**Hand-over after the visit to the plant-room contractor**

They run heating and cooling plant for hospitals. They want an air-operated butterfly valve, clamped between pipe flanges and delivered complete: control valve, air treatment, position signals and a means of moving it by hand. Today their fitters piece it together from several suppliers, and in a power or air failure nobody can shift it.

- **Volume and price:** 3,000 a year, works cost below 450 euros.
- **Line:** DN100 PN16, water at up to 16 bar and 105 °C, tight when shut. Eight M16 bolts on 180 mm, 52 mm between flanges. The pipe is 114 mm outside with 50 mm of lagging.
- **Surroundings:** pipes sweat and rooms are hosed down. Rusted valve bodies are their main complaint.
- **Room:** 230 mm wide, 600 mm along the pipe, 520 mm above the pipe's centre line. One fitter lifts it, so 16 kg at most.
- **Air:** 6 bar, at times 8. A clean seat takes about 50 Nm to move. They want 150 Nm at 6 bar, for valves that have stood for months.
- **Failures:** if the 220 V signal goes, the valve shuts by itself while there is air. If the air goes, one person moves it either way, with no more than 150 N at the hand for 50 Nm. Air that returns meanwhile must not wreck the drive.
- **Ends of travel:** each adjustable on site by 4° either way.
- **Signals:** a contact at each end, a position that can be read across the room, electrics to IP67.
- **Standard faces:** valve to actuator by ISO 5211; control valve to NAMUR (M5 at 24 x 32 mm, ports 24 mm apart); accessories on top to VDI/VDE 3845 (M5 at 80 x 30 mm); air G1/4; cables M20.

We machine and assemble valves; castings and mouldings come from outside. Tooling must pay back within two years, and assembly is two people with hand tools.

# The design

## What the pipe, the air and the hand ask for

- Drive: 150 Nm at 6 bar. Strength is judged at 8 bar.
- Shut disc: 16 bar on a 104.6 mm disc is 1.6 × π × 52.3² = 13.7 kN on the stem's bushes.
- Hand: 50 Nm with 150 N.
- Room: 230 mm of width against 600 mm along the pipe decides which way everything lies.

## Design decisions

**1. The actuator lies along the pipe, above the lagging.** With its hand drive it is 517 mm long; set crosswise it would more than fill the 230 mm. The neck puts the actuator's foot 168 mm above the pipe's centre. The handwheel's rim then passes 134 mm above that centre, and the lagging ends at 107 mm. A neck 30 mm shorter would run the wheel into it.

**2. A rubber-lined wafer body in 316.** An EPDM seat covers the bore, so only the rubber and the disc meet the water. Its lips stand 1 mm proud of each face and serve as flange gaskets. Painted iron would be cheaper, but the bolts scrape the slotted ears and rust starts there. Each slot is 23 mm wide and begins 77.5 mm from the centre, so an M16 bolt on 180 mm has 3.5 mm a side and 4.5 mm inward; the fitter centres the valve within this play.

**3. A spherical disc that squeezes the seat.** Disc radius 52.3 in a seat of 51.3 gives 1.0 mm of squeeze a side. Open, the disc reaches into the pipe with a half-height of √(52.3² − 26²) = 45.4 mm, inside a 50 mm bore radius.

**4. A stem that drives by a square.** A 14 mm square in the broached hub needs no pins through the disc. A clip on the stem, under a ring and circlip in the top flange, stops line pressure from blowing the stem out. With the disc jammed at 8 bar, the square sees 283,000 / (0.208 × 13.95³) = 501 MPa in shear. That calls for 17-4PH, bought in a high-strength aged condition.

**5. Two air-driven racks on one pinion, without return springs.**
- Bore 100 and pitch radius 22.5 give 2 × 0.6 × π × 50² × 0.0225 = 212 Nm at 6 bar, before friction. An 80 mm bore on the same pinion gives 136 Nm and fails.
- Return springs would have to leave 150 Nm themselves while the air makes 150 Nm more. That is 300 Nm, or a bore of 119 mm, with more weight.
- The brief asks for shutting on loss of signal, not of air. A 5/2 control valve does this: its own spring sends air to the shutting side.

**6. Aluminium wherever the actuator allows it.** The 16 kg limit decides this. The cylinder is extruded 6063, hard anodised, with the air gallery as a void in its wall. The pistons are A380 with their racks cast on. Acetal guides carry the racks' side thrust to the bore. The pinion is hardened C45.

**7. Two M8 screws set the ends.** A cam on the pinion meets one screw at each end. At 8 bar the worst contact is 14 mm from the axis: 283 / 0.014 = 20.2 kN, or 552 MPa on 36.6 mm². Hence the A4-100 screws, which are proof to 800 MPa. But there the cam presses the tip's edge, 4 mm off the screw's axis: 20,200 × 4 / 31.2 = 2,590 MPa in bending, so the screw fails. Thicker screws with domed tips must be sized before release.

**8. The hand drive is a screw that pulls or pushes one piston.**
- A lever on the shaft would need 50 / 150 = 333 mm, against 115 mm of half-width.
- A worm gear under the actuator would sit in the path of every air stroke, carry 283 Nm, and have only 57 mm of spare height.
- A Tr24x5 screw acts on a rod from the near piston. 50 Nm needs 50 / 0.0225 = 2.2 kN, about 3.3 kN with the seals. With friction of 0.12 the wheel needs 3,300 × 10.75 × tan 11.3° = 7.1 Nm, or 71 N on a 200 mm wheel.
- The thread's lead angle is 4.2°, so it locks itself.

**9. In air service the rod floats.** Its 13 mm head has a 54.3 mm room inside the hollow screw: the 35.3 mm stroke and 3 mm at each end. A red marker seen between two ticks of a slotted guard shows that the screw is in the middle. A sprung pin then locks the wheel.

**10. A 3 mm pin protects the drive.** It holds the rod's head and shears at about 7.6 kN. Returning air at 6 bar pushes with 2 × 4.7 = 9.4 kN, so the pin goes first.

**11. Signals ride on the pinion.** A shaft in a die-cast box follows the pinion's slot. Two cams, set in 5° steps, press one switch each. A coloured vane turns under a clear dome, and pointers on the pinion show below the box while the valve is shut.

**12. Air parts are bought complete.** Control valve, shut-off valve, filter-regulator, gauge and lubricator are stock items, which the cost limit favours. The air set hangs over the actuator, within the handwheel's width.

## Making 3,000 a year

- **Investment castings** (body, disc): even walls, with stock left on the seats.
- **Die castings** (6,000 pistons, switch box and cover): enough pieces to pay for dies; draft and cored bosses.
- **Gravity die castings in A356** (end cap, override housing, retainer, handwheel): cheaper dies; machined only at seats, slots and holes.
- **Turned bar** (stem, rod, screw, nut, lock, shafts): thread reliefs, and lead-ins for seals.
- **Cylinder:** extruded, sawn, honed and anodised; one section along its length.
- **Pinion and stop cam:** hobbed and laser cut, then hardened; run-out for the hob.
- **Mouldings** (EPDM seat; acetal, ABS and PC parts): draft and even walls.
- **Laser-cut, bent sheet** (brackets): no tools; holes clear of the bends; the supplier presses in the clinch nuts.
- **Bought:** seals, bushes, needle thrust bearings, guide rings, switches, terminal strip, screws, the F07 centring ring, and a 17-to-14 square sleeve.

## Putting it together

1. Bushes, stem seal, seat and disc into the body; stem down from the top; ring and circlip.
2. Cam into the cylinder, pistons from both ends, pinion up through the foot, then washers, circlip, stop screws and end cap.
3. Override housing; key; screw with nut and inner bearing; rod through the screw, tightened by its hexagon; marker, outer bearing, retainer, wheel, lock and guard.
4. Centring ring into the valve's recess; actuator onto the valve with both shut; set the stops.
5. Control valve, shut-off valve, pointer disc, brackets, air set and wired switch box; set the regulator to 6 bar; set the cams; cycle by air and by hand.

## Check against the brief

- **Cost and tooling payback:** not costed; parts, dies and labour must be priced against 450 euros and two years before release. Stock air parts, gravity dies and as-cast surfaces serve it.
- **16 bar, 105 °C, tight:** to be tested. EPDM is good to about 120 °C.
- **Rust:** 316 body and disc; to be tested in service. The brackets are painted steel, which rusts where screws scrape it; they must become stainless.
- **Flanges:** met; 52 mm over the seat's lips, and M16 bolts on 180 mm pass the ears.
- **Room:** met; 200 of 230 mm wide, 517 of 600 mm long, 463 of 520 mm above the pipe's centre. The wheel clears the lagging by 27 mm.
- **Mass:** met; 14 of 16 kg.
- **150 Nm at 6 bar:** 212 Nm before friction; to be tested.
- **Shuts on loss of signal:** met by the control valve's spring, while there is air.
- **Hand force:** about 71 N by calculation; to be tested.
- **Returning air:** the drive should survive, but the pin is lost; to be tested. Below about 4.8 bar the air only stalls. Without the pin the hand drive is dead, so a venting G1/4 shut-off valve sits in the control valve's supply, to be closed before the wheel is turned and opened only with the marker back between its ticks.
- **End adjustment:** met in travel, 5° either way against 4°; missed in strength until the stop screws change.
- **Contacts:** met; one switch at each end. **Legibility and IP67:** to be tested. The switch box is sealed for IP67; as rooms are hosed down and the control valve carries 220 V, it is bought with coil and connection rated IP67 and an M20 entry, which costs more.
- **Standard faces:** met. The control valve's M5 holes lie at 24 x 32 mm with ports 24 mm apart, those on top at 80 x 30 mm; air is G1/4. ISO 5211 gives the F07 spigot to the actuator; a second one on the valve would hold the faces 6 mm apart. So the valve's top has a recess, and a 55 mm centring ring stands 3 mm out of the actuator's foot. The stem's clip, ring and circlip lie below the recess, over a 14 mm bush. The control valve has an M20 entry, as the usual plug's gland is smaller. ISO 5211 rates the F07 flange at 250 Nm, which a jam at 8 bar (283 Nm) exceeds. The regulator is therefore set to 6 bar, where a jam gives 212 Nm.
- **Hand tools:** met for screws and clips, and the clinch nuts come pressed into their bracket; missed for the bushes, which need a small bench press. A screw jig and spanner should push them in instead, but the jig has to be designed and tried first. Whether two people can build 3,000 a year isn't shown; assembly must be timed.

Weak spots, open until they are changed or the contractor accepts them:
- By hand the screw holds the disc one way only, and reversing costs 41.3 / 5 = 8 idle turns.
- The pin limits the wheel to 7.6 × 22.5 = 171 Nm, less seal friction.
- The lock drops in at every turn, so only the marker shows the middle. It should be made to enter only there.
- The hand drive is greased and drained, not sealed, so its steel thrust bearings depend on the grease to keep them from rusting. They need a greasing interval or stainless bearings.
- Jammed at 8 bar, the disc's square hole bears about 175 MPa by estimate, about where 316 yields at 105 °C (205 MPa when cold). The square must be made larger or longer.
- The filter's drain hangs 3 mm above the actuator, so the air set comes off for a new element.

The model that follows doesn't have the screw jig. I won't release the valve before the jig has pushed in its bushes.

design.py (build123d, millimetres) builds the pieces and their assembly, and ends with product, the parts list, where each made piece names the folder of its shop programs. Its other words: bodies: what moves as one, the first standing still; joins: how the copies of a body hold; joints: a tree, each at 0 in the pose drawn; after: joints that move first; holds_by: the pair that keeps a setting, or hand, or load; stops: copies that meet at the end of a range; couples: gears, screws, belts and cables; followers: pushed along until they touch; springs: their two ends; order: each copy with the way it comes from, and how far; show: about six seconds of the product at work; stands: false if it is held, hung or bolted down; mounted: what a wall, door or bench holds; pushed: stays until it is moved on; yearly: how many are made in a year; spec: the ratings, loads, sizes and flows of such a product; lead: screwed in along its way; harnesses: wires and cables with their ends, holds and runs, cut to length. Part 1 of 3:

FILE: design.py
"""Wafer butterfly valve DN100 PN16 with a double-acting air actuator, handwheel override, switch box, solenoid valve and air set."""
import math

from build123d import *

# Pieces that lie along the pipe are built about their own Z, with X across and Y up.

CUT = Mode.SUBTRACT
UP, DOWN, PLUS_X, MINUS_X, PLUS_Y, MINUS_Y = (0, 0, 1), (0, 0, -1), (1, 0, 0), (-1, 0, 0), (0, 1, 0), (0, -1, 0)
PITCH, M8_NUT = {3: 0.5, 4: 0.7, 5: 0.8, 6: 1, 8: 1.25}, (8, 13, 6.8)
G14, G14_PITCH, G14_CORE, G18, G18_PITCH = 13.16, 1.337, 11.8, 9.73, 0.907

# Valve: wafer DN100, 52 between faces, inside M16 bolts on 180 or 190.5
PIPE_Z, NECK_H = 108, 168
FACE_X, BODY_X, LIP_X, RIM_X = 26, 25, 20, 17
RIM_R, WEB_R, LIP_R, POCKET_R = 77, 70.5, 69, 59
NOTCH_R, NOTCH_AT = 10, 85
EAR_ANGLE, EAR_IN, EAR_OUT, EAR_W, EAR_SLOT, EAR_T, EAR_WEB = 22.5, 89, 98, 33, 23, 6, 102
NECK_D, NECK_RIB = 29, (31, 16)
FLANGE_D, FLANGE_T, F07_PCD, SPIGOT_D, SPIGOT_H = 90, 14, 70, 55, 3  # ISO 5211 F07, its spigot
SEAT_R, SEAT_MOUTH_R, SEAT_BAND, SEAT_FLAT = 51.3, 54, 14, 49.2
DISC_R, DISC_FLAT, HUB_D = 52.3, 50.4, 26
STEM_D, STEM_END, FOOT_D, SQUARE, SQUARE_L = 18, 90, 14, 14, 17
DISC_SQUARE, DISC_SQUARE_D = (-49, -5), 17.6  # foot, top and corners of the square that drives the disc
STEM_LEAD_R, STEM_LEAD_L = 8.3, 2.4  # lead-ins of 16 degrees on square and journal begin inside the fitted O-ring's bore
LOW_BUSH, NECK_BUSH, TOP_BUSH = (FOOT_D, 16, -91, 30), (STEM_D, 21, 62.5, 78), (STEM_D, 22, 143.5, 14)  # bore, outside, foot and length
RING_D, RING_T, RING_CLIP, STEM_CLIP = 30, 1.5, (31.4, 1.3), (17, 1.3)  # the stem's DIN 471 clip lies under a ring and a DIN 472 circlip

# Actuator
HALF_L, HALF_H, BARREL_R, SHOULDER_Y, SHOULDER_Z, TOP_RAIL, FOOT_RAIL = 103, 66, 55, 49, 56, 23, 43.5
BASE_Z = PIPE_Z + NECK_H
AXIS_Z, TOP_Z = BASE_Z + HALF_H, BASE_Z + 2 * HALF_H
PAD_Y, PAD_TOP, NAMUR_Z, NAMUR_X, NAMUR_H = 60, -10, -34, 12, 16  # NAMUR pad, M5 at 24 x 32
TOP_X, TOP_Y = 40, 15  # VDI/VDE 3845, M5 at 80 x 30
TIE_Y, TIE_Z, STOP_X, STOP_Z = 42, 47, 18, 44
STOP_L, STOP_OUT, STOP_IN, STOP_WASHER = 55, 1.8, 1.2, 1.6  # out and in, a stop screw moves its end of the travel by 5 degrees
BORE_R, LOW_D, HIGH_D, ROOF_Z, RECESS_H = 50, 52, 22, 50, 3.2
MOUTH_R, MOUTH_X, MOUTH_LEAD, PINION_LEAD = 50.75, 96, 2.8, (0.8, 1.4)  # the mouths pass a piston's ring untouched; lead-ins of 15 and 30 degrees
GALLERY, GALLERY_D, CROSSWAY_X, CROSSWAY_W, CROSSWAY_D = (-41.5, -38), 5, 96.5, 2, 20
GALLERY_PLUG, PLUG_SEAT = (6.5, 3), (6, 3.5)  # across and long; the squeezed plug just fills its seat
MODULE, TEETH, FACE_W, BACKLASH, PRESSURE_ANGLE = 2.5, 18, 44, 0.2, math.radians(20)
PITCH_R, RACK_PITCH = MODULE * TEETH / 2, MODULE * math.pi
STROKE = PITCH_R * math.pi / 2
PINION_FOOT, PINION_TOP, PINION_NECK, SOCKET, SOCKET_L = -62.5, HALF_H + 20, 36, 17, 19
DRIVE_AF, DRIVE_Z, SLOT_W, BARB_H = 16, 72, 4, 1.6  # VDI/VDE 3845 shaft, 20 high, slot 4 x 4
CAM_Z, CAM_T, CAM_R, CAM_HUB_R, CAM_FACE, CAM_SQUARE, CAM_CORNER_D = 38.5, 10, 25, 17.5, 12, 23.5, 29  # the square passes over the upper seal
BAND_W, BAND_T, GROOVE_W, GROOVE_T = 6, 1.5, 3.3, 2
LOW_SEAL_Z, LOW_BAND_Z, HIGH_BAND_Z, HIGH_SEAL_Z, CLIP_Z = -61, -56, 51.5, 59.5, 68
PISTON_X, PISTON_L, PISTON_R, PISTON_SEAL, PISTON_BAND, BOSS_FACE = 44, 18, 49.5, (2, 6.6, 47.1), 8.5, 7
CROWN_T, RACK_HALF, RACK_END, RACK_BACK, GUIDE_X, GUIDE_L, PEG_X = 6.5, 23, -5 * RACK_PITCH, 46.5, -17, 40, 12
CAP_L, CAP_T, TAB_T, CAP_END_R, CAP_SEAL_R, CAP_SEAL_H = 69, 13, 7, 51.5, 53.25, 1.5
CAP_NOTCH_ANGLE, CAP_NOTCH_R, CAP_NOTCH_W, CAP_NOTCH_L = 29, 50.5, 16, 11

# Override: lengths run from the middle of the actuator
HOUSING_X, RETAINER_X, BOSS_X, RETAINER_R, BOSS_R, RETAINER_PCD = 173, 186, 205, 45.5, 30, 76
GLAND_X, GLAND_D, WALL_X, NOSE_X, NOSE_D, JACK_ROOM = 89, 10.3, 97, 184, 52.2, 24.5
PILOT_R, PILOT_IN_R, PILOT_L = MOUTH_R - 0.03, 48, 3  # centres the housing in the cylinder's mouth
DRAIN_X, DRAIN_D, NIPPLE_X, NIPPLE_R = 179, 4, 192.5, 34
JACK_D, JACK_LEAD, JACK_ROOT, JACK_TIP, JACK_START, JACK_TRAVEL = 24, 5, 18.5, 1.8, -2.5, 41  # Tr24x5 left hand
JACK_CHAMFER = 2  # the threads of screw and nut are chamfered to their roots at both ends
JACK_X, JACK_L, JACK_THREAD, JACK_KEY, JACK_KEY_R = WALL_X + JACK_TRAVEL, 145, 112, 6, 8
ROD_D, ROD_THREAD, HEAD_D, HEAD_L, PLAY = 10, 13, 14, 13, 3  # the head floats by the play beyond each end of the stroke
ROD_HEX, SHEAR_PIN = (8, 6), 3  # the pin shears at 7.6 kN, before hand or air can harm rack or rod
MARKER_L, MARKER_D, MARKER_PITCH, MARKER_SHANK = 8, 16, 1.5, 18
HEAD_X = JACK_X + JACK_L - MARKER_SHANK - PLAY - STROKE - HEAD_L
NUT_D, NUT_FLANGE, NUT_END, NUT_SEAL_X, WHEEL_KEY = 35, 5, 216.5, 201, (10, 6)  # low key for a hollow shaft, DIN 6885-3
THRUST_D, RACE_T, CAGE_T = 52, 1, 2  # needle cages AXK 3552 between washers AS 3552
WHEEL_X, WHEEL_R, WHEEL_IN_R, WHEEL_RIM, WHEEL_HUB_R, WHEEL_HUB_L, WHEEL_TURN = 206, 100, 78, (23, 37), 31, 14, 6
COLLAR_R, COLLAR_L, GUARD_SCREW_R, GUARD_SCREW_Z, WINDOW_ANGLE = 16.5, 23, 18.7, 18.5, 135
SPOKE = [(23, 7, 34, 12), (33, 8.3, 21, 11), (44, 12.5, 16, 12), (56, 19, 16, 12), (66, 24.5, 21, 12), (73, 27.5, 35, 11), (80, 29.5, 58, 9)]  # radius, height, width, thickness
GUARD_X, GUARD_L, GUARD_D, GUARD_WALL, WINDOW = 219, 122, 28, 1.5, (19, 110, 7)
LOCK_R, LOCK_X, LOCK_L, LOCK_AF, LOCK_THREAD, LOCK_SLOT, LOCK_LIFT = 24.5, 221.5, 17.5, 12, 15.5, 5, 5.5
LOCK_TIP, LOCK_SPRING, TONGUE, LOCK_REST, SPRING_D, SPRING_WIRE, SPRING_FREE = -20, (-7.5, 8.5), 6, 0.5, 5.8, 0.6, 20

# Switch box: heights run from the top of its bracket
BOX_Z, BOX_TURN, BOX_R, BOX_FLOOR, BOX_SEAM, BOX_TOP, BOX_PCD = TOP_Z + 35, -30, 56.5, 16, 30, 92, 42
BOX_THREAD, BOX_THREAD_PITCH, BOX_SPIGOT, BOX_ROOM_R, ENTRY_R, ENTRY_Z, ENTRY_FACE = 104, 1.5, 43, 47, 54, 14, 53.3  # entries M20x1.5
INDEX_ANGLE, INDEX_R, INDEX_W, INDEX_H = 135, 59.6, 6.8, (5, 7)  # ears on base and cover for the screw that clocks and locks the cover
SHAFT_D, SHAFT_BOSS, SHAFT_TOP, SHAFT_AF, SHAFT_SEAL_Z, CLIP_T = 12, 25, 75, 9.5, 4, 1.1
SPINDLE_TOP, SPINDLE_FLAT, SPINDLE_SEAL_Z, SPINDLE_BOSS, FORK_D, FORK_Z = 104, 9.5, 85, 12, 18, 64
POST_Z, SWITCH_Y, SWITCH_T, STRIP_Y, STRIP_X, EARTH = 27, -28, 10.3, 25, 24, (-27, -22)
SWITCH_HOLES, TRIP_R, TRIP_LIFT, TRIP_DWELL, TRIP_RAMP = [(-11.1, 5.15), (11.1, -5.15)], 14, 1.5, 10, 8.5  # a switch trips 3 to 6 degrees before its end
SPLINES, SPLINE_R, SPLINE_H, COLLAR_T, CAM_SPRING = 72, 10.75, 0.5, 2.5, (15, 1, 21)  # the spring's outside, wire and free length
DOME_R, DOME_T, DOME_PCD, DOME_FLANGE_R, MASK_R, VANE_R = 26.5, 3.5, 70, 31, 24.3, 21
PLATE_R, PLATE_Z, PLATE_H, PLATE_ARC, PLATE_T = 55.4, 55, 26, 90, 0.5
SHEET_T, BRACKET_Y, LEG_X, LEG_H, SIDE_Y, SIDE_Z, FOOT_X, FOOT_H = 2, 24, 27, 19, 17, 23, 56, 31
PUCK_R, PUCK_H, PUCK_T, POINTER = 21, 15, 2.2, [(-3.6, 0), (-3.5, -6), (0, -9.5), (3.5, -6), (3.6, 0)]

# Air set and solenoid valve
AIR_X, AIR_Z, OILER_Y, DRIP_Y, AIR_PORT_Z, GAUGE_BOSS, GAUGE_L, BOWL_Z = 93, TOP_Z + 121, 42, 51, -22, 22, 36, -44
POST_X, POST_T, POST_Y, POST_H, HANGER_T, HANGER_Y, HANGER_Z = 69, 4, 16, 138, 2.5, 8, 14
BOWL_D, BOWL_NECK, ELEMENT_STUD = 33, 7, 6  # bowls M33x1.5
DIP_Y, DIP_L = 4, 46
SOLENOID_T, SOLENOID_X, COIL_Z = 26, (-39, 56), -5


def outline(corners, plane=Plane.XY):
    """A face from corners (u, v), or (u, v, radius) where they are rounded."""
    anticlockwise = sum(a[0] * b[1] - a[1] * b[0] for a, b in zip(corners, corners[1:] + corners[:1])) > 0
    with BuildSketch(plane) as face:
        Polygon(*[c[:2] for c in corners][::1 if anticlockwise else -1], align=None)
        for u, v, radius in (c for c in corners if len(c) == 3):
            fillet(face.vertices().sort_by_distance((u, v, 0))[0], radius)
    return face.sketch


def turned(profile, at=Location(), mode=Mode.ADD):
    """Revolves corners (radius, height) about the Z of a place."""
    add(at * revolve(outline(profile, Plane.XZ), Axis.Z, mode=Mode.PRIVATE), mode=mode)


def block(xs, ys, zs, mode=Mode.ADD):
    with Locations(tuple(sum(span) / 2 for span in (xs, ys, zs))):
        Box(*[abs(b - a) for a, b in (xs, ys, zs)], mode=mode)


def rod(d, z0, z1, at=Location(), mode=Mode.ADD):
    turned([(0, z0), (d / 2, z0), (d / 2, z1), (0, z1)], at, mode)


def both_sides(half):
    return half + [(r, -z, *more) for r, z, *more in reversed(half)]


def polar(radius, angle):
    return radius * math.cos(math.radians(angle)), radius * math.sin(math.radians(angle))


def on_circle(pcd, start=45):
    return [polar(pcd / 2, start + 90 * k) for k in range(4)]


def corners(u, v):
    return [(u, v), (-u, v), (-u, -v), (u, -v)]


def groove(radius, floor, z, width):
    return [(radius, z), (floor, z), (floor, z + width), (radius, z + width)]


def square_eye(half, cut):
    """A broached square whose corners are cut off."""
    return [polar(math.hypot(half, cut), 90 * k + s * math.degrees(math.atan2(cut, half))) for k in range(4) for s in (-1, 1)]


def hole(at, along, d, depth, **more):
    return dict(at=at, along=along, d=d, depth=depth, **more)


def tapped(at, along, size, length):
    return hole(at, along, round(size - PITCH[size] + 0.01, 1), length + 2 * PITCH[size], tap=size, tap_depth=length)


def drilled(holes):
    """Cuts holes with their drill points, and threads at the major diameter."""
    for h in holes:
        r, depth, mouth = h.get("ream", h["d"]) / 2, h["depth"], Plane(h["at"], z_dir=h["along"]).location
        turned([(0, 0), (r, 0), (r, depth), (0, depth + (0 if h.get("flat") else 0.6 * r))], mouth, CUT)
        if "tap" in h:
            rod(h["tap"], 0, h["tap_depth"], mouth, CUT)


# ---------------------------------------------------------------- valve
UPRIGHT = Plane.ZX.location
SEAT_POCKET = both_sides([(POCKET_R, LIP_X), (LIP_R, LIP_X), (LIP_R, BODY_X)][::-1])
NECK_TOP, CLIP_SEAT = NECK_H - RECESS_H, sum(TOP_BUSH[2:])  # the neck ends at the floor of the F07 recess
# Each bush stops on its own step, which also sets the room of the stem's seal; the clearance drill spots the far wall for the foot bush
STEM_BORE = [*[hole((0, NECK_TOP, 0), MINUS_Y, d - 0.25, NECK_TOP - foot, ream=d) for _, d, foot, _ in (TOP_BUSH, NECK_BUSH)],
             hole((0, NECK_TOP, 0), MINUS_Y, STEM_D + 0.5, NECK_TOP + POCKET_R + 0.5),
             hole((0, -POCKET_R, 0), MINUS_Y, LOW_BUSH[1] - 0.25, -LOW_BUSH[2] - POCKET_R, ream=LOW_BUSH[1])]
RING_Z = CLIP_SEAT + STEM_CLIP[1] + 0.2
RING_SEAT = [hole((0, NECK_TOP, 0), MINUS_Y, RING_D, NECK_TOP - CLIP_SEAT, flat=True)]
FLANGE_HOLES = [hole((x, NECK_H, z), MINUS_Y, 9, FLANGE_T + 1) for x, z in on_circle(F07_PCD)]
EAR_ANGLES = [90 + side * EAR_ANGLE + half for side in (-1, 1) for half in (0, 180)]


def make_valve_body(machined=True):
    with BuildPart() as ears:
        with BuildSketch():
            Rectangle(2 * polar(EAR_OUT, 90 - EAR_ANGLE)[0], 2 * EAR_WEB)
            for angle in EAR_ANGLES:
                SlotCenterPoint(polar(WEB_R, angle), polar(EAR_OUT, angle), EAR_W)
            for angle in EAR_ANGLES:
                SlotCenterPoint(polar((EAR_IN + EAR_OUT) / 2, angle), polar(EAR_OUT, angle), EAR_SLOT, mode=CUT)
        extrude(amount=EAR_T / 2, both=True)
        fillet(ears.edges().filter_by(Axis.Z, reverse=True), 1.5)
    with BuildPart() as body:
        turned(both_sides([(0, BODY_X), (RIM_R, BODY_X, 1), (RIM_R, RIM_X, 1.5), (WEB_R, RIM_X, 2)]))
        with PolarLocations(NOTCH_AT, 8, EAR_ANGLE):
            Cylinder(NOTCH_R, 2 * FACE_X, mode=CUT)
        add(ears.part)
        with BuildSketch():  # ribs between the rims, and the plinths of neck and boss
            RectangleRounded(2 * WEB_R + 6, 8, 1.5)
            with Locations(*corners(40, 56)):
                RectangleRounded(16, 8, 2)
            RectangleRounded(34, 2 * WEB_R + 6, 2)
        extrude(amount=RIM_X + 1, both=True)
        with BuildSketch(Plane.ZX.offset(-PIPE_Z)):
            Circle(NECK_D / 2)
            RectangleRounded(*NECK_RIB, 1.5)
        extrude(amount=BASE_Z - 1)
        with BuildSketch(Plane.ZX.offset(115)):  # rating pads
            RectangleRounded(34, 22, 1.5)
        extrude(amount=26)
        under = NECK_H - FLANGE_T
        turned([(0, under - 6), (NECK_D / 2 - 1, under - 6), (NECK_D / 2 + 5, under), (FLANGE_D / 2, under, 1.5), (FLANGE_D / 2, NECK_H),
                (0, NECK_H)], UPRIGHT)
        if machined:
            turned([(0, BODY_X), *SEAT_POCKET, (0, -BODY_X)], mode=CUT)
            rod(SPIGOT_D, NECK_TOP, NECK_H, UPRIGHT, CUT)  # takes the centring ring
            drilled(STEM_BORE + RING_SEAT + FLANGE_HOLES)
            rod(RING_CLIP[0], RING_Z + RING_T, RING_Z + RING_T + RING_CLIP[1], UPRIGHT, CUT)
    return body.part


def make_seat():
    with BuildPart() as seat:
        turned(both_sides([(POCKET_R, LIP_X), (LIP_R, LIP_X), (LIP_R, FACE_X, 0.8), (SEAT_MOUTH_R, FACE_X, 1), (SEAT_R, SEAT_BAND)]))
        for side in (1, -1):  # flats that seal round the hubs
            turned([(0, side * SEAT_FLAT), (15.5, side * SEAT_FLAT), (19, side * 53), (0, side * 53)], UPRIGHT)
        rod(STEM_D - 0.8, 0, LIP_R, UPRIGHT, CUT)
        rod(FOOT_D - 0.9, -LIP_R, 0, UPRIGHT, CUT)
    return seat.part


DISC_HOLES = [hole((0, DISC_FLAT, 0), MINUS_Y, STEM_D - 0.25, DISC_FLAT - DISC_SQUARE[1], ream=STEM_D), hole((0, DISC_FLAT, 0), MINUS_Y, SQUARE + 0.25, 2 * DISC_FLAT + 2)]
DISC_EYE = square_eye(SQUARE / 2 + 0.02, 5.55)


def make_disc(stock=0):
    with BuildPart() as disc:
        turned(both_sides([(0, 4), (HUB_D / 2, 4), (DISC_R + 1, 2.2)]))
        turned(both_sides([(0, DISC_FLAT + stock), (14.2, DISC_FLAT + stock), (14.2, DISC_FLAT - 2), (HUB_D / 2, DISC_FLAT - 7, 6)]), UPRIGHT)
        with BuildSketch(Plane.XZ) as blend:
            Circle(HUB_D / 2 - 0.1)
            Rectangle(2 * HUB_D, 4)
            fillet(blend.vertices().filter_by(lambda corner: abs(corner.X) < HUB_D / 2), 5)
        extrude(amount=DISC_FLAT - 1, both=True)
        Sphere(DISC_R + stock, rotation=(90, 0, 0), mode=Mode.INTERSECT)
        block((-30, 30), (DISC_FLAT + stock, 60), (-30, 30), CUT)
        block((-30, 30), (-DISC_FLAT - stock, -60), (-30, 30), CUT)
        if not stock:
            drilled(DISC_HOLES)
            extrude(outline(DISC_EYE, Plane.XZ), DISC_R, mode=CUT)
    return disc.part


STEM_R, STEM_SHOULDER = STEM_D / 2 - 0.025, NECK_H + HALF_H + PINION_FOOT - 1.5
STEM_TOP = STEM_SHOULDER + SQUARE_L
FOOT_R, STEM_STEP, STEM_AF = FOOT_D / 2 - 0.05, DISC_SQUARE[1] + 2, SQUARE - 0.05
STEM_FOOT = [(FOOT_R - 1, -STEM_END), (FOOT_R, 3 - STEM_END), (FOOT_R, DISC_SQUARE[0]), (STEM_LEAD_R, DISC_SQUARE[0] + 1.2), (DISC_SQUARE_D / 2, DISC_SQUARE[0] + 3)]
STEM_WAIST = [(DISC_SQUARE_D / 2, DISC_SQUARE[1]), (STEM_LEAD_R, STEM_STEP), (STEM_R, STEM_STEP + STEM_LEAD_L)]
STEM_GROOVE = (STEM_R, STEM_CLIP[0] / 2, CLIP_SEAT, STEM_CLIP[1])


def make_stem():
    """It slips down through the disc, and is drawn out again to change the seat."""
    with BuildPart() as stem:
        turned([(0, -STEM_END), *STEM_FOOT, *STEM_WAIST, (STEM_R, STEM_TOP - 1), (STEM_R - 1, STEM_TOP), (0, STEM_TOP)])
        turned(groove(*STEM_GROOVE), mode=CUT)
        for foot, top in ((DISC_SQUARE[0], STEM_STEP), (STEM_SHOULDER, STEM_TOP)):
            with BuildSketch(Plane.XY.offset(foot)):
                Circle(STEM_D)
                Rectangle(STEM_AF, STEM_AF, mode=CUT)
            extrude(amount=top - foot, mode=CUT)
    return stem.part


# ---------------------------------------------------------------- actuator
TOP_TAB = [(-TOP_RAIL - 1, SHOULDER_Z - 4), (TOP_RAIL + 1, SHOULDER_Z - 4), (TOP_RAIL, HALF_H, 1.5), (-TOP_RAIL, HALF_H, 1.5)]
FOOT_TAB = [(-FOOT_RAIL, -HALF_H, 1), (FOOT_RAIL, -HALF_H, 1), (FOOT_RAIL, 2 - SHOULDER_Z), (-FOOT_RAIL, 2 - SHOULDER_Z)]
PAD_TAB = [(-PAD_Y, -SHOULDER_Z, 1), (2 - SHOULDER_Y, -SHOULDER_Z), (2 - SHOULDER_Y, PAD_TOP + 3), (-PAD_Y, PAD_TOP, 1)]
TIES, CAP_SWING = corners(TIE_Y, TIE_Z), 2 * math.hypot(PAD_Y, SHOULDER_Z)
PORT_DEPTH = 14
PORTS = [hole((-PAD_Y, NAMUR_Z, s * NAMUR_X), PLUS_X, G14_CORE, PORT_DEPTH, tap=G14, pitch=G14_PITCH, tap_depth=11.9, flat=True) for s in (1, -1)]
AIRWAYS = [hole((PORT_DEPTH - PAD_Y, NAMUR_Z + 3, NAMUR_X), PLUS_X, 4, 11), hole((PORT_DEPTH - PAD_Y, NAMUR_Z - 3.5, -NAMUR_X), PLUS_X, 4, 4)]  # A into the bore, B into the gallery
PAD_HOLES = [tapped((-PAD_Y, NAMUR_Z + v, w), PLUS_X, 5, 8) for w, v in corners(NAMUR_X, NAMUR_H)]
STOP_HOLES = [tapped((-SHOULDER_Y, STOP_Z, s * STOP_X), PLUS_X, 8, 39) for s in (1, -1)]
TOP_HOLES = [tapped((u, HALF_H, w), MINUS_Y, 5, 10) for w, u in corners(TOP_X, TOP_Y)]
BASE_HOLES = [tapped((u, -HALF_H, w), PLUS_Y, 8, 16) for u, w in on_circle(F07_PCD)]
TIE_HOLES = [tapped((u, v, s * HALF_L), (0, 0, -s), 8, 20) for u, v in TIES for s in (1, -1)]
PLUG_SEATS = [hole((*GALLERY, s * HALF_L), (0, 0, -s), *PLUG_SEAT, flat=True) for s in (1, -1)]
MOUTH = [(MOUTH_R + 0.2, HALF_L), (MOUTH_R, HALF_L - 0.4), (MOUTH_R, MOUTH_X), (BORE_R, MOUTH_X - MOUTH_LEAD)]
CROSSWAY_AT = polar(math.hypot(*GALLERY) - CROSSWAY_D / 2, math.degrees(math.atan2(GALLERY[1], GALLERY[0])))


def cylinder_section(stock=0):
    with BuildSketch() as section:
        Circle(BARREL_R)
        RectangleRounded(2 * SHOULDER_Y, 2 * SHOULDER_Z, 1)
        for tab in (TOP_TAB, FOOT_TAB, PAD_TAB):
            add(outline(tab))
        Circle(BORE_R - stock, mode=CUT)
        with Locations(GALLERY):
            Circle(GALLERY_D / 2, mode=CUT)
    return section.sketch


def make_cylinder():
    (wide, deep), foot = PINION_LEAD, RECESS_H - HALF_H
    with BuildPart() as cylinder:
        extrude(cylinder_section(), HALF_L, both=True)
        turned([(0, -HALF_H), (SPIGOT_D / 2, -HALF_H), (SPIGOT_D / 2, foot), (LOW_D / 2 + wide, foot), (LOW_D / 2, foot + deep), (LOW_D / 2, ROOF_Z),
                (HIGH_D / 2 + wide, ROOF_Z), (HIGH_D / 2, ROOF_Z + deep), (HIGH_D / 2, HALF_H), (0, HALF_H)], UPRIGHT, CUT)
        for s in (1, -1):  # the gallery opens into the wide mouth behind each piston
            turned([(r, s * z) for r, z in [(0, HALF_L), *MOUTH, (0, MOUTH[-1][1])]], mode=CUT)
            rod(CROSSWAY_D, s * CROSSWAY_X, s * (CROSSWAY_X + CROSSWAY_W), Pos(*CROSSWAY_AT), CUT)
        drilled(PORTS + AIRWAYS + PAD_HOLES + STOP_HOLES + TOP_HOLES + BASE_HOLES + TIE_HOLES + PLUG_SEATS)
    return cylinder.part


LOW_R, HIGH_R = LOW_D / 2 - 0.15, HIGH_D / 2 - 0.15
LOW_TOP, TIP_R = -42, PITCH_R + MODULE
LOW_GROOVES = [(LOW_R, LOW_D / 2 - GROOVE_T, LOW_SEAL_Z, GROOVE_W), (LOW_R, LOW_D / 2 - BAND_T, LOW_BAND_Z, BAND_W), (LOW_R, PINION_NECK / 2, LOW_TOP, -FACE_W / 2 - LOW_TOP)]
HIGH_GROOVES = [(HIGH_R, HIGH_D / 2 - BAND_T, HIGH_BAND_Z, BAND_W), (HIGH_R, HIGH_D / 2 - GROOVE_T, HIGH_SEAL_Z, GROOVE_W), (HIGH_R, 10.5, CLIP_Z, 1.3), (HIGH_R, HIGH_R - 0.6, DRIVE_Z, BARB_H + 0.4)]
PINION_PROFILE = [(LOW_R - 0.4, PINION_FOOT), (LOW_R, PINION_FOOT + 0.4), (LOW_R, LOW_TOP), (TIP_R, LOW_TOP),
                  (TIP_R, FACE_W / 2), (PINION_NECK / 2, FACE_W / 2 + 1), (PINION_NECK / 2, CAM_Z), (CAM_CORNER_D / 2, CAM_Z), (CAM_CORNER_D / 2, CAM_Z + CAM_T - 0.2),
                  (HIGH_R, CAM_Z + CAM_T - 0.2), (HIGH_R, PINION_TOP - 1), (HIGH_R - 0.6, PINION_TOP)]
SOCKET_PILOT = hole((0, 0, PINION_FOOT), UP, SOCKET + 0.5, SOCKET_L + 3)


def tooth_gap():
    """The gap between two involute teeth, on +X."""
    base, root = PITCH_R * math.cos(PRESSURE_ANGLE), PITCH_R - 1.25 * MODULE

    def flank(r):
        roll = math.acos(min(base / r, 1))
        return polar(r, math.degrees((RACK_PITCH / 2 + BACKLASH) / (2 * PITCH_R) + math.tan(roll) - roll - math.tan(PRESSURE_ANGLE) + PRESSURE_ANGLE))

    side = [flank(base + (TIP_R + 0.3 - base) * (k / 5) ** 1.5) for k in range(6)]
    with BuildSketch() as gap:
        with BuildLine():
            Polyline((root, 0), (root, 0.6), (root + 0.3, 1.15), (root + 0.9, 1.45), side[0])
            Spline(side)
            Line(side[-1], (TIP_R + 1, 0))
            mirror(about=Plane.XZ)
        make_face()
    return gap.sketch


def make_pinion():
    with BuildPart() as pinion:
        turned([(0, PINION_FOOT), *PINION_PROFILE, (0, PINION_TOP)])
        for sizes in LOW_GROOVES + HIGH_GROOVES:
            turned(groove(*sizes), mode=CUT)
        with BuildSketch(Plane.XY.offset(-FACE_W / 2 - 6)):
            with PolarLocations(0, TEETH):
                add(tooth_gap())
        extrude(amount=FACE_W + 7, mode=CUT)
        with BuildSketch(Plane.XY.offset(CAM_Z)):
            Circle(PINION_NECK / 2)
            Rectangle(CAM_SQUARE, CAM_SQUARE, mode=CUT)
        extrude(amount=CAM_T, mode=CUT)
        for s in (1, -1):
            block((s * DRIVE_AF / 2, s * HIGH_D), (-HIGH_D, HIGH_D), (DRIVE_Z, PINION_TOP), CUT)
        block((-SLOT_W / 2, SLOT_W / 2), (-HIGH_D, HIGH_D), (PINION_TOP - SLOT_W, PINION_TOP), CUT)
        drilled([SOCKET_PILOT])
        block((-SOCKET / 2, SOCKET / 2), (-SOCKET / 2, SOCKET / 2), (PINION_FOOT, PINION_FOOT + SOCKET_L), CUT)
    return pinion.part


CAM_HALF = CAM_SQUARE / 2 + 0.08
CAM_EYE = square_eye(CAM_HALF, 8.75)


def stop_cam_outline():
    with BuildSketch() as face:
        Circle(CAM_R)
        with Locations((-CAM_FACE, -CAM_FACE)):
            Rectangle(2 * CAM_R, 2 * CAM_R, align=Align.MIN, mode=Mode.INTERSECT)
        Circle(CAM_HUB_R)
    return face.sketch


def make_stop_cam():
    with BuildPart() as cam:
        with BuildSketch():
            add(stop_cam_outline())
            add(outline(CAM_EYE), mode=CUT)
        extrude(amount=CAM_T)
    return cam.part


PISTON_GROOVES = [(PISTON_R, PISTON_SEAL[2], PISTON_SEAL[0], PISTON_SEAL[1] - PISTON_SEAL[0]), (PISTON_R, BORE_R - BAND_T, PISTON_BAND, BAND_W)]
ROD_HOLE = tapped((0, 0, BOSS_FACE), DOWN, 8, ROD_THREAD + 2)
RACK_GAPS = [k * RACK_PITCH - PISTON_X for k in range(-5, 3)]


def make_piston(machined=True):
    tip, root, lean = MODULE - PITCH_R, -PITCH_R - 1.25 * MODULE, math.tan(PRESSURE_ANGLE)
    wide, narrow = RACK_PITCH / 4 + MODULE * lean, RACK_PITCH / 4 - 1.25 * MODULE * lean
    teeth = [p for z in RACK_GAPS for p in ((tip, z - wide), (root, z - narrow, 0.7), (root, z + narrow, 0.7), (tip, z + wide))]
    with BuildPart() as gussets:  # they spread the rack's load over the crown
        with BuildSketch():
            with Locations([(-4, s * (RACK_HALF - 3)) for s in (1, -1)]):
                RectangleRounded(42, 7, 2)
            with Locations((-12.5, 0)):
                RectangleRounded(17, 8, 2)
            with Locations([(-27, s * 29) for s in (1, -1)]):
                RectangleRounded(7, 18, 2)
        extrude(amount=-24, taper=1.5)
        extrude(outline([(-32, 0), (-32, -24), (-19, -24), (-15, -17), (-4, -12), (17, -4), (17, 0)], Plane.XZ), 40, both=True, mode=Mode.INTERSECT)
        extrude(outline([(-38, 0), (-38, -3), (-RACK_HALF - 1, -24), (RACK_HALF + 1, -24), (38, -3), (38, 0)], Plane.YZ), 40, both=True, mode=Mode.INTERSECT)
    with BuildPart() as piston:
        beam = [(-19, RACK_HALF, 1.5), (-32.5, RACK_HALF, 2), (-32.5, 3.5, 1), (-42, 3.5, 1), (-42, 11, 2), (-RACK_BACK - 1.1, 11, 2)]
        extrude(outline(both_sides(beam)), RACK_END - PISTON_X, taper=0.7)
        extrude(outline([*teeth[:-1], (tip + 3, teeth[-1][1] + 3 * lean), (tip + 3, teeth[0][1])], Plane.XZ), 25, both=True, mode=CUT)
        extrude(outline([(-RACK_BACK, -90), (-RACK_BACK, -36), (-RACK_BACK - 2, -35), (-RACK_BACK - 2, -90)], Plane.XZ), 25, both=True, mode=CUT)
        turned([(0, -14), (8, -14, 3), (8.7, 0, 1), (PISTON_R, 0), (PISTON_R, PISTON_L - 0.5), (PISTON_R - 0.5, PISTON_L), (43.5, PISTON_L), (42.8, CROWN_T, 2), (10, CROWN_T), (9, BOSS_FACE), (0, BOSS_FACE)])
        add(gussets.part)
        with BuildSketch(Plane.XY.offset(CROWN_T)):
            with PolarLocations(32.5, 6):
                SlotOverall(25, 4)
        extrude(amount=10, taper=3)
        with BuildSketch(Plane.XY.offset(PISTON_L)):  # a pocket in the root of the rack
            with Locations((-26, 0)):
                SlotOverall(35, 7, rotation=90)
        extrude(amount=-PISTON_L - 21, taper=2.5, mode=CUT)
        for s in (1, -1):  # seats for the guide's pegs
            turned([(0, 0), (2.1, 0), (1.9, 3), (0, 3)], Plane((-RACK_BACK, 0, GUIDE_X - PISTON_X + s * PEG_X), z_dir=PLUS_X).location, CUT)
        if machined:
            for sizes in PISTON_GROOVES:
                turned(groove(*sizes), mode=CUT)
            drilled([ROD_HOLE])
    return piston.part


def make_rack_guide():
    with BuildPart() as guide:
        with BuildSketch():
            RectangleRounded(GUIDE_L, 18, 2)
        extrude(amount=4, taper=2)
        with Locations((0, 0, -RACK_BACK)):
            Cylinder(BORE_R - 0.1, 2 * GUIDE_L, rotation=(0, 90, 0), mode=Mode.INTERSECT)
        for s in (1, -1):
            turned([(0, 0), (1.95, 0), (1.8, -2.7), (0, -2.7)], Pos(s * PEG_X, 0))
    return guide.part


def cap_shell(length, side, inside=BORE_R):
    """Flange, tabs and barrel of the end cap and the override housing; side is the sign of X opposite the air pad."""
    with BuildPart() as shell:
        with BuildSketch():
            RectangleRounded(2 * SHOULDER_Y, 2 * SHOULDER_Z, 1.5)
        extrude(amount=CAP_T, taper=1.5)
        for tab in (TOP_TAB, FOOT_TAB, PAD_TAB):
            extrude(outline([(side * u, *rest) for u, *rest in tab]), TAB_T, taper=1.5)
        turned([(0, 0), (BARREL_R + 0.3, 0), (CAP_END_R, length, 4), (0, length)])
        fillet(shell.edges(Select.NEW).filter_by_position(Axis.Z, 1, CAP_T + 1), 1.5)
        turned([(0, 0), (inside, 0), (inside - 3, length - 5, 3), (0, length - 5)], mode=CUT)
        with BuildSketch(Plane.XY.offset(length - CAP_NOTCH_L)):
            with PolarLocations(CAP_NOTCH_R + 5, 1, 270 - side * (90 - CAP_NOTCH_ANGLE)):
                Rectangle(10, CAP_NOTCH_W)
        extrude(amount=CAP_NOTCH_L, taper=-2, mode=CUT)
        for u, v in TIES:
            turned([(0, 0), (4.3, 0), (4.9, CAP_T), (0, CAP_T)], Pos(u, v), CUT)
    return shell.part


def make_end_cap():
    with BuildPart() as cap:
        add(cap_shell(CAP_L, -1))
        rod(2 * CAP_SEAL_R, 0, CAP_SEAL_H, mode=CUT)
    return cap.part


# ---------------------------------------------------------------- override
HOUSING_L, NOSE_Z, GLAND_Z, WALL_Z = (x - HALF_L for x in (HOUSING_X, NOSE_X, GLAND_X, WALL_X))
ROD_SEAL = (GLAND_D / 2, ROD_D / 2 + 1.6, GLAND_Z + 2.5, 2.65)
RETAINER_TAPS = [tapped((u, v, HOUSING_L), DOWN, 6, 15) for u, v in on_circle(RETAINER_PCD)]
PILOT = [(PILOT_R - 0.4, -PILOT_L), (PILOT_R, 0.4 - PILOT_L), (PILOT_R, 0)]
NOSE_DRAIN = hole((0, -NOSE_D / 2, DRAIN_X - HALF_L), PLUS_Y, DRAIN_D, (NOSE_D - JACK_ROOM) / 2 + 1)


def make_housing(machined=True):
    with BuildPart() as housing:
        add(cap_shell(HOUSING_L, 1, PILOT_IN_R))
        turned([(PILOT_IN_R + 0.2, -PILOT_L), *PILOT, (PILOT_IN_R, 0)])
        turned([(0, GLAND_Z), (16.5, GLAND_Z, 1.5), (18, HOUSING_L - 12), (23, HOUSING_L - 4), (NOSE_D / 2, HOUSING_L - 4), (NOSE_D / 2, NOSE_Z), (0, NOSE_Z)])
        with BuildSketch(Plane.XY.offset(HOUSING_L - 4)):  # bosses for the retainer's screws
            with PolarLocations(RETAINER_PCD / 2 + 10, 4, 45):
                SlotCenterToCenter(20, 14)
            Circle(BORE_R, mode=Mode.INTERSECT)
        extrude(amount=-18, taper=2)
        if machined:
            turned(groove(CAP_SEAL_R, PILOT_R, 0, CAP_SEAL_H), mode=CUT)
            rod(GLAND_D, GLAND_Z, WALL_Z, mode=CUT)
            turned(groove(*ROD_SEAL), mode=CUT)
            rod(JACK_ROOM, WALL_Z, NOSE_Z, mode=CUT)
            block((-JACK_KEY / 2, JACK_KEY / 2), (0, NOSE_D), (NOSE_Z - JACK_KEY, NOSE_Z), CUT)
            drilled([*RETAINER_TAPS, NOSE_DRAIN])
    return housing.part


ROD_X = PISTON_X + BOSS_FACE
ROD_L, ROD_R = HEAD_X - ROD_X, ROD_D / 2 - 0.025
ROD_TOP = ROD_L + HEAD_L + ROD_HEX[1]
ROD_END = [(3.1, -ROD_THREAD), (4, 0.9 - ROD_THREAD), (4, -2), (3.1, -2), (3.1, 0), (ROD_R - 0.4, 0), (ROD_R, 1.5)]
ROD_PIN_HOLE, HEAD_PIN_HOLE = (hole((d / 2, 0, z + HEAD_L / 2), MINUS_X, SHEAR_PIN, d + 1) for d, z in ((ROD_D, ROD_L), (HEAD_D, 0)))


def make_piston_rod():
    """With its head pinned on, it goes in through the jack screw and is tightened by its hexagon."""
    with BuildPart() as piston_rod:
        turned([(0, -ROD_THREAD), *ROD_END, (ROD_R, ROD_TOP - 0.5), (ROD_R - 0.5, ROD_TOP), (0, ROD_TOP)])
        with BuildSketch(Plane.XY.offset(ROD_TOP)):
            Circle(ROD_D)
            RegularPolygon(ROD_HEX[0] / 2, 6, major_radius=False, rotation=30, mode=CUT)
        extrude(amount=-ROD_HEX[1], mode=CUT)
        drilled([ROD_PIN_HOLE])
    return piston_rod.part


def make_rod_head():
    with BuildPart() as head:
        turned([(ROD_D / 2, 0), (HEAD_D / 2, 0), (HEAD_D / 2, HEAD_L - 0.3), (HEAD_D / 2 - 0.3, HEAD_L), (ROD_D / 2, HEAD_L)])
        drilled([HEAD_PIN_HOLE])
    return head.part


JACK_R, JACK_FLOOR, KEYWAY_L = JACK_D / 2, HEAD_X - PLAY - JACK_X, NOSE_X - WALL_X + 1
JACK_PROFILE = [(JACK_ROOT / 2, 0), (JACK_R, JACK_CHAMFER), (JACK_R, JACK_L - 0.3), (JACK_R - 0.3, JACK_L)]
JACK_RELIEF = (JACK_R, JACK_ROOT / 2 - 0.1, JACK_THREAD, 10)
JACK_RUN_OUT = [(JACK_R, JACK_THREAD - JACK_CHAMFER), (JACK_RELIEF[1], JACK_THREAD)]
JACK_TAP, ROD_CLEAR = MARKER_SHANK + 2.5, ROD_D + 0.5


def trapezoidal(root, crest, first, last):
    """Cuts the left-hand groove of Tr24x5; its middle passes +X at the height first."""
    half = JACK_TIP / 2 + abs(crest - root) * math.tan(math.radians(15))
    section = outline([(root, -JACK_TIP / 2), (root, JACK_TIP / 2), (crest, half), (crest, -half)], Plane.XZ)
    turn = Solid.sweep(section.face(), Wire(Edge.make_helix(JACK_LEAD, JACK_LEAD, root, lefthand=True)), is_frenet=True)
    for k in range(math.ceil((last - first) / JACK_LEAD)):
        add(Pos(0, 0, first + k * JACK_LEAD) * turn, mode=CUT)


def make_jack_screw():
    with BuildPart() as jack:
        turned([(0, 0), *JACK_PROFILE, (0, JACK_L)])
        turned(JACK_RUN_OUT + groove(*JACK_RELIEF)[2:], mode=CUT)
        trapezoidal(JACK_ROOT / 2, JACK_R + 0.3, JACK_START, JACK_THREAD + 2)
        rod(ROD_CLEAR, 0, JACK_L, mode=CUT)
        rod(HEAD_D + 0.5, JACK_FLOOR, JACK_L, mode=CUT)  # the rod's head floats here
        with BuildSketch(Plane.ZX.offset(JACK_KEY_R)):
            SlotCenterPoint((0, 0), (KEYWAY_L, 0), JACK_KEY + 0.1)
        extrude(amount=JACK_R, mode=CUT)
        rod(MARKER_D, JACK_L - JACK_TAP, JACK_L, mode=CUT)
    return jack.part


MARKER_PROFILE = [(MARKER_D / 2 - 1, -MARKER_SHANK), (MARKER_D / 2, 1 - MARKER_SHANK), (MARKER_D / 2, 0), (JACK_R, 0), (JACK_R, MARKER_L - 0.5), (JACK_R - 0.5, MARKER_L)]
MARKER_RELIEF, MARKER_SLOT = (MARKER_D / 2, MARKER_D / 2 - 1.1, -2.65, 2.65), 2


def make_marker():
    """The red plug of the jack screw; it pushes the rod's head, and lets the rod pass if the pin has sheared."""
    with BuildPart() as marker:
        turned([(ROD_CLEAR / 2, -MARKER_SHANK), *MARKER_PROFILE, (ROD_CLEAR / 2, MARKER_L)])
        turned(groove(*MARKER_RELIEF), mode=CUT)
        block((-MARKER_SLOT / 2, MARKER_SLOT / 2), (-JACK_D, JACK_D), (MARKER_L - MARKER_SLOT, MARKER_L), CUT)
    return marker.part


THRUST_T = CAGE_T + 2 * RACE_T
NUT_X = NOSE_X + THRUST_T
NUT_R, NUT_L, NUT_PILOT, KEY_SEAT = NUT_D / 2 - 0.025, NUT_END - NUT_X, THRUST_T - 0.3, NUT_D / 2 - 3.7
NUT_THRUST = NUT_FLANGE - 0.15
NUT_CORE, NUT_ROOT = JACK_D - JACK_LEAD, JACK_D + 0.5
NUT_START = (JACK_X + JACK_START + JACK_LEAD * (0.5 - WHEEL_TURN / 360) - NUT_X) % JACK_LEAD - 3 * JACK_LEAD
NUT_PROFILE = [(NUT_R - 0.2, -NUT_PILOT), (NUT_R, 0.2 - NUT_PILOT), (NUT_R, 0), (25, 0), (25, NUT_THRUST), (NUT_R, NUT_THRUST), (NUT_R, NUT_L - 0.6), (NUT_R - 0.6, NUT_L)]
NUT_BORE = [(NUT_ROOT / 2 + 0.25, -NUT_PILOT), (NUT_CORE / 2, JACK_CHAMFER - NUT_PILOT), (NUT_CORE / 2, NUT_L - JACK_CHAMFER), (NUT_ROOT / 2 + 0.25, NUT_L)]
NUT_SEAL = (NUT_R, NUT_D / 2 - 1.2, NUT_SEAL_X - NUT_X, 2)
KEY_HALF, KEY_CORNER, KEY_START = WHEEL_KEY[0] / 2, 2, WHEEL_X - NUT_X - 1.7
GRUB_ANGLE, GRUB_Z, GRUB_SINK = -45, 5.5, 1.5
GRUB_SEAT = hole((*polar(NUT_R, GRUB_ANGLE), WHEEL_X - NUT_X + GRUB_Z), (*polar(-1, GRUB_ANGLE), 0), 6.1, GRUB_SINK)


def make_drive_nut():
    with BuildPart() as drive_nut:
        turned(NUT_PROFILE + NUT_BORE[::-1])
        trapezoidal(NUT_ROOT / 2, NUT_CORE / 2 - 0.3, NUT_START, NUT_L + 2)
        turned(groove(*NUT_SEAL), mode=CUT)
        extrude(outline(both_sides([(NUT_L + 1, KEY_HALF), (KEY_START, KEY_HALF, KEY_CORNER)]), Plane.ZX.offset(KEY_SEAT)), NUT_R, mode=CUT)
        drilled([GRUB_SEAT])
    return drive_nut.part


RETAINER_T, RETAINER_L, BEARING_ROOM = (x - HOUSING_X for x in (RETAINER_X, BOSS_X, NUT_X + NUT_FLANGE + THRUST_T))
RETAINER_OUTSIDE = [(RETAINER_R + 0.5, 0), (RETAINER_R, RETAINER_T, 1.5), (BOSS_R + 0.6, RETAINER_T, 1.5), (BOSS_R, RETAINER_L, 1)]
RETAINER_BORE = [(NOSE_D / 2 + 0.05, 0), (NOSE_D / 2 + 0.05, BEARING_ROOM), (NUT_D / 2 + 0.4, BEARING_ROOM), (NUT_D / 2 + 0.02, BEARING_ROOM + 1), (NUT_D / 2 + 0.02, RETAINER_L)]
HEAD_SEAT = 6.5
RETAINER_HOLES = [hole((u, v, RETAINER_T), DOWN, 6.6, RETAINER_T + 1) for u, v in on_circle(RETAINER_PCD)]
RETAINER_SEATS = [hole(h["at"], DOWN, 11, HEAD_SEAT, flat=True) for h in RETAINER_HOLES]
LOCK_HOLE = hole((*polar(LOCK_R, 180 + WHEEL_TURN), RETAINER_L), DOWN, 6.5, 5, flat=True)
NIPPLE_Z = NIPPLE_X - HOUSING_X
RETAINER_PORTS = [tapped((NIPPLE_R, 0, NIPPLE_Z), MINUS_X, 6, 10), hole((0, -RETAINER_R - 0.5, DRAIN_X - HOUSING_X), PLUS_Y, DRAIN_D, RETAINER_R - NOSE_D / 2 + 2)]


def nipple_pad():
    with BuildSketch(Plane.XY.offset(NIPPLE_Z + 6.5)) as pad:
        with Locations((NIPPLE_R - 3.2, 0)):
            RectangleRounded(6, 13, 1.5)
    extrude(pad.sketch, RETAINER_T - NIPPLE_Z - 7.5, taper=-1.5)


def make_retainer():
    """Grease goes in at the bearings; water, spent grease and air that passes the rod's seal leave by the drain below."""
    with BuildPart() as retainer:
        turned(RETAINER_OUTSIDE + RETAINER_BORE[::-1])
        nipple_pad()
        drilled([*RETAINER_HOLES, *RETAINER_SEATS, LOCK_HOLE, *RETAINER_PORTS])
    return retainer.part


WHEEL_BORE = [(NUT_D / 2, 0), (NUT_D / 2, NUT_END - WHEEL_X), (JACK_R + 0.5, NUT_END - WHEEL_X), (JACK_R + 0.5, GUARD_X - WHEEL_X), (GUARD_D / 2 + 0.05, GUARD_X - WHEEL_X), (GUARD_D / 2 + 0.05, COLLAR_L)]
KEY_TOP = KEY_SEAT + WHEEL_KEY[1] + 0.2
WHEEL_HOLES = [hole((-LOCK_R, 0, WHEEL_HUB_L), DOWN, 9, WHEEL_HUB_L + 4, tap=10, pitch=1, tap_depth=WHEEL_HUB_L + 2),
               tapped((*polar(WHEEL_HUB_R, GRUB_ANGLE), GRUB_Z), (*polar(-1, GRUB_ANGLE), 0), 6, 16),
               tapped((*polar(GUARD_SCREW_R, WINDOW_ANGLE), GUARD_SCREW_Z), (*polar(-1, WINDOW_ANGLE), 0), 4, 6.5)]


def make_handwheel(machined=True):
    back, front = WHEEL_RIM
    middle = (back + front) / 2
    with BuildPart() as spoke:
        for radius, height, width, thickness in SPOKE:
            with BuildSketch(Plane((radius, 0, height), x_dir=UP, z_dir=PLUS_X)):
                Ellipse(thickness / 2, width / 2)
        loft()
    with BuildPart() as wheel:
        turned([(WHEEL_IN_R, back, 2), (WHEEL_R - 0.4, back, 5), (WHEEL_R, middle), (WHEEL_R - 0.4, front, 5), (WHEEL_IN_R + 1, front, 2), (WHEEL_IN_R - 0.5, front - 3.5),
                (WHEEL_IN_R - 4.5, front - 4, 2), (WHEEL_IN_R - 5, middle - 1.5), (WHEEL_IN_R - 4.7, back + 1.5, 2)])
        turned([(0, 0), (WHEEL_HUB_R - 0.4, 0, 1), (WHEEL_HUB_R, WHEEL_HUB_L / 2), (WHEEL_HUB_R - 0.4, WHEEL_HUB_L, 1), (COLLAR_R + 0.15, WHEEL_HUB_L, 1), (COLLAR_R - 0.1, COLLAR_L, 0.5), (0, COLLAR_L)])
        with PolarLocations(0, 4):
            add(spoke.part)
        with BuildSketch(Plane.XY.offset(GUARD_SCREW_Z)) as pad:  # gives the guard's screw its thread
            with PolarLocations(GUARD_SCREW_R - 3, 1, WINDOW_ANGLE):
                RectangleRounded(6, 10, 1)
        extrude(pad.sketch, COLLAR_L - GUARD_SCREW_Z, taper=1)
        extrude(pad.sketch, WHEEL_HUB_L - 1 - GUARD_SCREW_Z, taper=-1)
        if machined:
            turned([(0, 0), *WHEEL_BORE, (0, COLLAR_L)], mode=CUT)
            block((-KEY_HALF, KEY_HALF), (0, KEY_TOP), (0, NUT_END - WHEEL_X), CUT)
            for s in (1, -1):  # the cutter runs out past the keyway's corners
                rod(2 * KEY_CORNER, 0, NUT_END - WHEEL_X, Pos(s * (KEY_HALF - KEY_CORNER), KEY_TOP), CUT)
            drilled(WHEEL_HOLES)
    return wheel.part


GUARD_HOLE = hole((GUARD_D / 2, 0, WHEEL_X + GUARD_SCREW_Z - GUARD_X), MINUS_X, 4.2, 3)
UNDERSIDE = -90 - WHEEL_TURN - WINDOW_ANGLE  # of the guard, with the wheel locked
GUARD_DRAINS = [hole((*polar(GUARD_D / 2, UNDERSIDE), z), (*polar(-1, UNDERSIDE), 0), DRAIN_D, 3) for z in (14, GUARD_L - 12)]
TICKS, TICK_W, TICK_DEPTH = [JACK_X + JACK_L + k * MARKER_L - GUARD_X for k in (0, 1)], 1, 0.9  # air may work while the marker lies between them


def make_guard():
    start, end, width = WINDOW
    with BuildPart() as guard:
        rod(GUARD_D, 0, GUARD_L)
        rod(GUARD_D - 2 * GUARD_WALL, 0, GUARD_L, mode=CUT)
        with BuildSketch(Plane.YZ):
            with Locations((0, (start + end) / 2)):
                SlotOverall(end - start, width, rotation=90)
        extrude(amount=GUARD_D, mode=CUT)
        drilled([GUARD_HOLE, *GUARD_DRAINS])
        for z in TICKS:
            block((GUARD_D / 2 - TICK_DEPTH, GUARD_D), (-GUARD_D, GUARD_D), (z - TICK_W / 2, z + TICK_W / 2), CUT)
    return guard.part


LOCK_CORNER = LOCK_AF / math.sqrt(3)
LOCK_BORE, LOCK_EYE = 6.1, 3.2
LOCK_PROFILE = [(4.3, -LOCK_THREAD), (5, 0.7 - LOCK_THREAD), (5, 0), (LOCK_AF / 2 - 0.1, 0), (LOCK_AF / 2 - 0.1, 3.5), (LOCK_CORNER + 0.1, 4.6)]
LOCK_RELIEF = (5, 4.3, -2, 2)
LOCK_VENT = [hole((0, LOCK_AF / 2, 6), MINUS_Y, 1.5, 4)]

def make_lock_barrel():
    with BuildPart() as barrel:
        turned([(0, -LOCK_THREAD), *LOCK_PROFILE, (LOCK_CORNER + 0.1, LOCK_L), (0, LOCK_L)])
        turned(groove(*LOCK_RELIEF), mode=CUT)
        with BuildSketch(Plane.XY.offset(-LOCK_THREAD)):
            RegularPolygon(LOCK_CORNER, 6)
        extrude(amount=LOCK_THREAD + LOCK_L, mode=Mode.INTERSECT)
        rod(LOCK_BORE, -LOCK_THREAD, LOCK_SPRING[1], mode=CUT)
        rod(LOCK_EYE, 0, LOCK_L, mode=CUT)
        block((-TONGUE / 2 - 0.1, TONGUE / 2 + 0.1), (-LOCK_AF, LOCK_AF), (LOCK_L - LOCK_SLOT, LOCK_L), CUT)
        block((-LOCK_AF, LOCK_AF), (-TONGUE / 2 - 0.1, TONGUE / 2 + 0.1), (LOCK_L - LOCK_REST, LOCK_L), CUT)  # turned from the slot into this notch, the knob holds the pin back
        drilled(LOCK_VENT)
    return barrel.part


KNOB_Z, LOCK_PIN_END = LOCK_L - LOCK_SLOT, LOCK_L + 1
LOCK_PIN_PROFILE = [(2.4, LOCK_TIP), (2.98, LOCK_TIP + 0.6), (2.98, LOCK_SPRING[0]), (2.1, LOCK_SPRING[0]), (2.1, LOCK_SPRING[1] - LOCK_LIFT), (1.5, LOCK_SPRING[1] - LOCK_LIFT),
                    (1.5, LOCK_PIN_END - 0.4), (1.1, LOCK_PIN_END)]
KNOB_PROFILE = [(5.5, 0), (5.5, 16), (8.75, 19), (8.75, 23), (7.75, 24)]
KNOB_HOLE, KNOB_DISH = tapped((0, 0, 0), UP, 3, 7.5), 13


def make_lock_pin():
    with BuildPart() as pin:
        turned([(0, LOCK_TIP), *LOCK_PIN_PROFILE, (0, LOCK_PIN_END)])
    return pin.part


def make_lock_knob():
    with BuildPart() as knob:
        top = KNOB_PROFILE[-1][1]
        turned([(0, 0), *KNOB_PROFILE, (KNOB_DISH / 2, top), (0, top - KNOB_DISH / 2 * math.tan(math.radians(20)))])
        for s in (1, -1):
            block((s * TONGUE / 2, s * LOCK_AF), (-LOCK_AF, LOCK_AF), (0, LOCK_SLOT + 0.2), CUT)
        drilled([KNOB_HOLE])
    return knob.part


# ---------------------------------------------------------------- switch box
BOX_SEAL = (BOX_THREAD / 2, BOX_THREAD / 2 - 1.5, BOX_SEAM + BOX_THREAD_PITCH, 3.15)  # it still seals with the cover a whole turn back
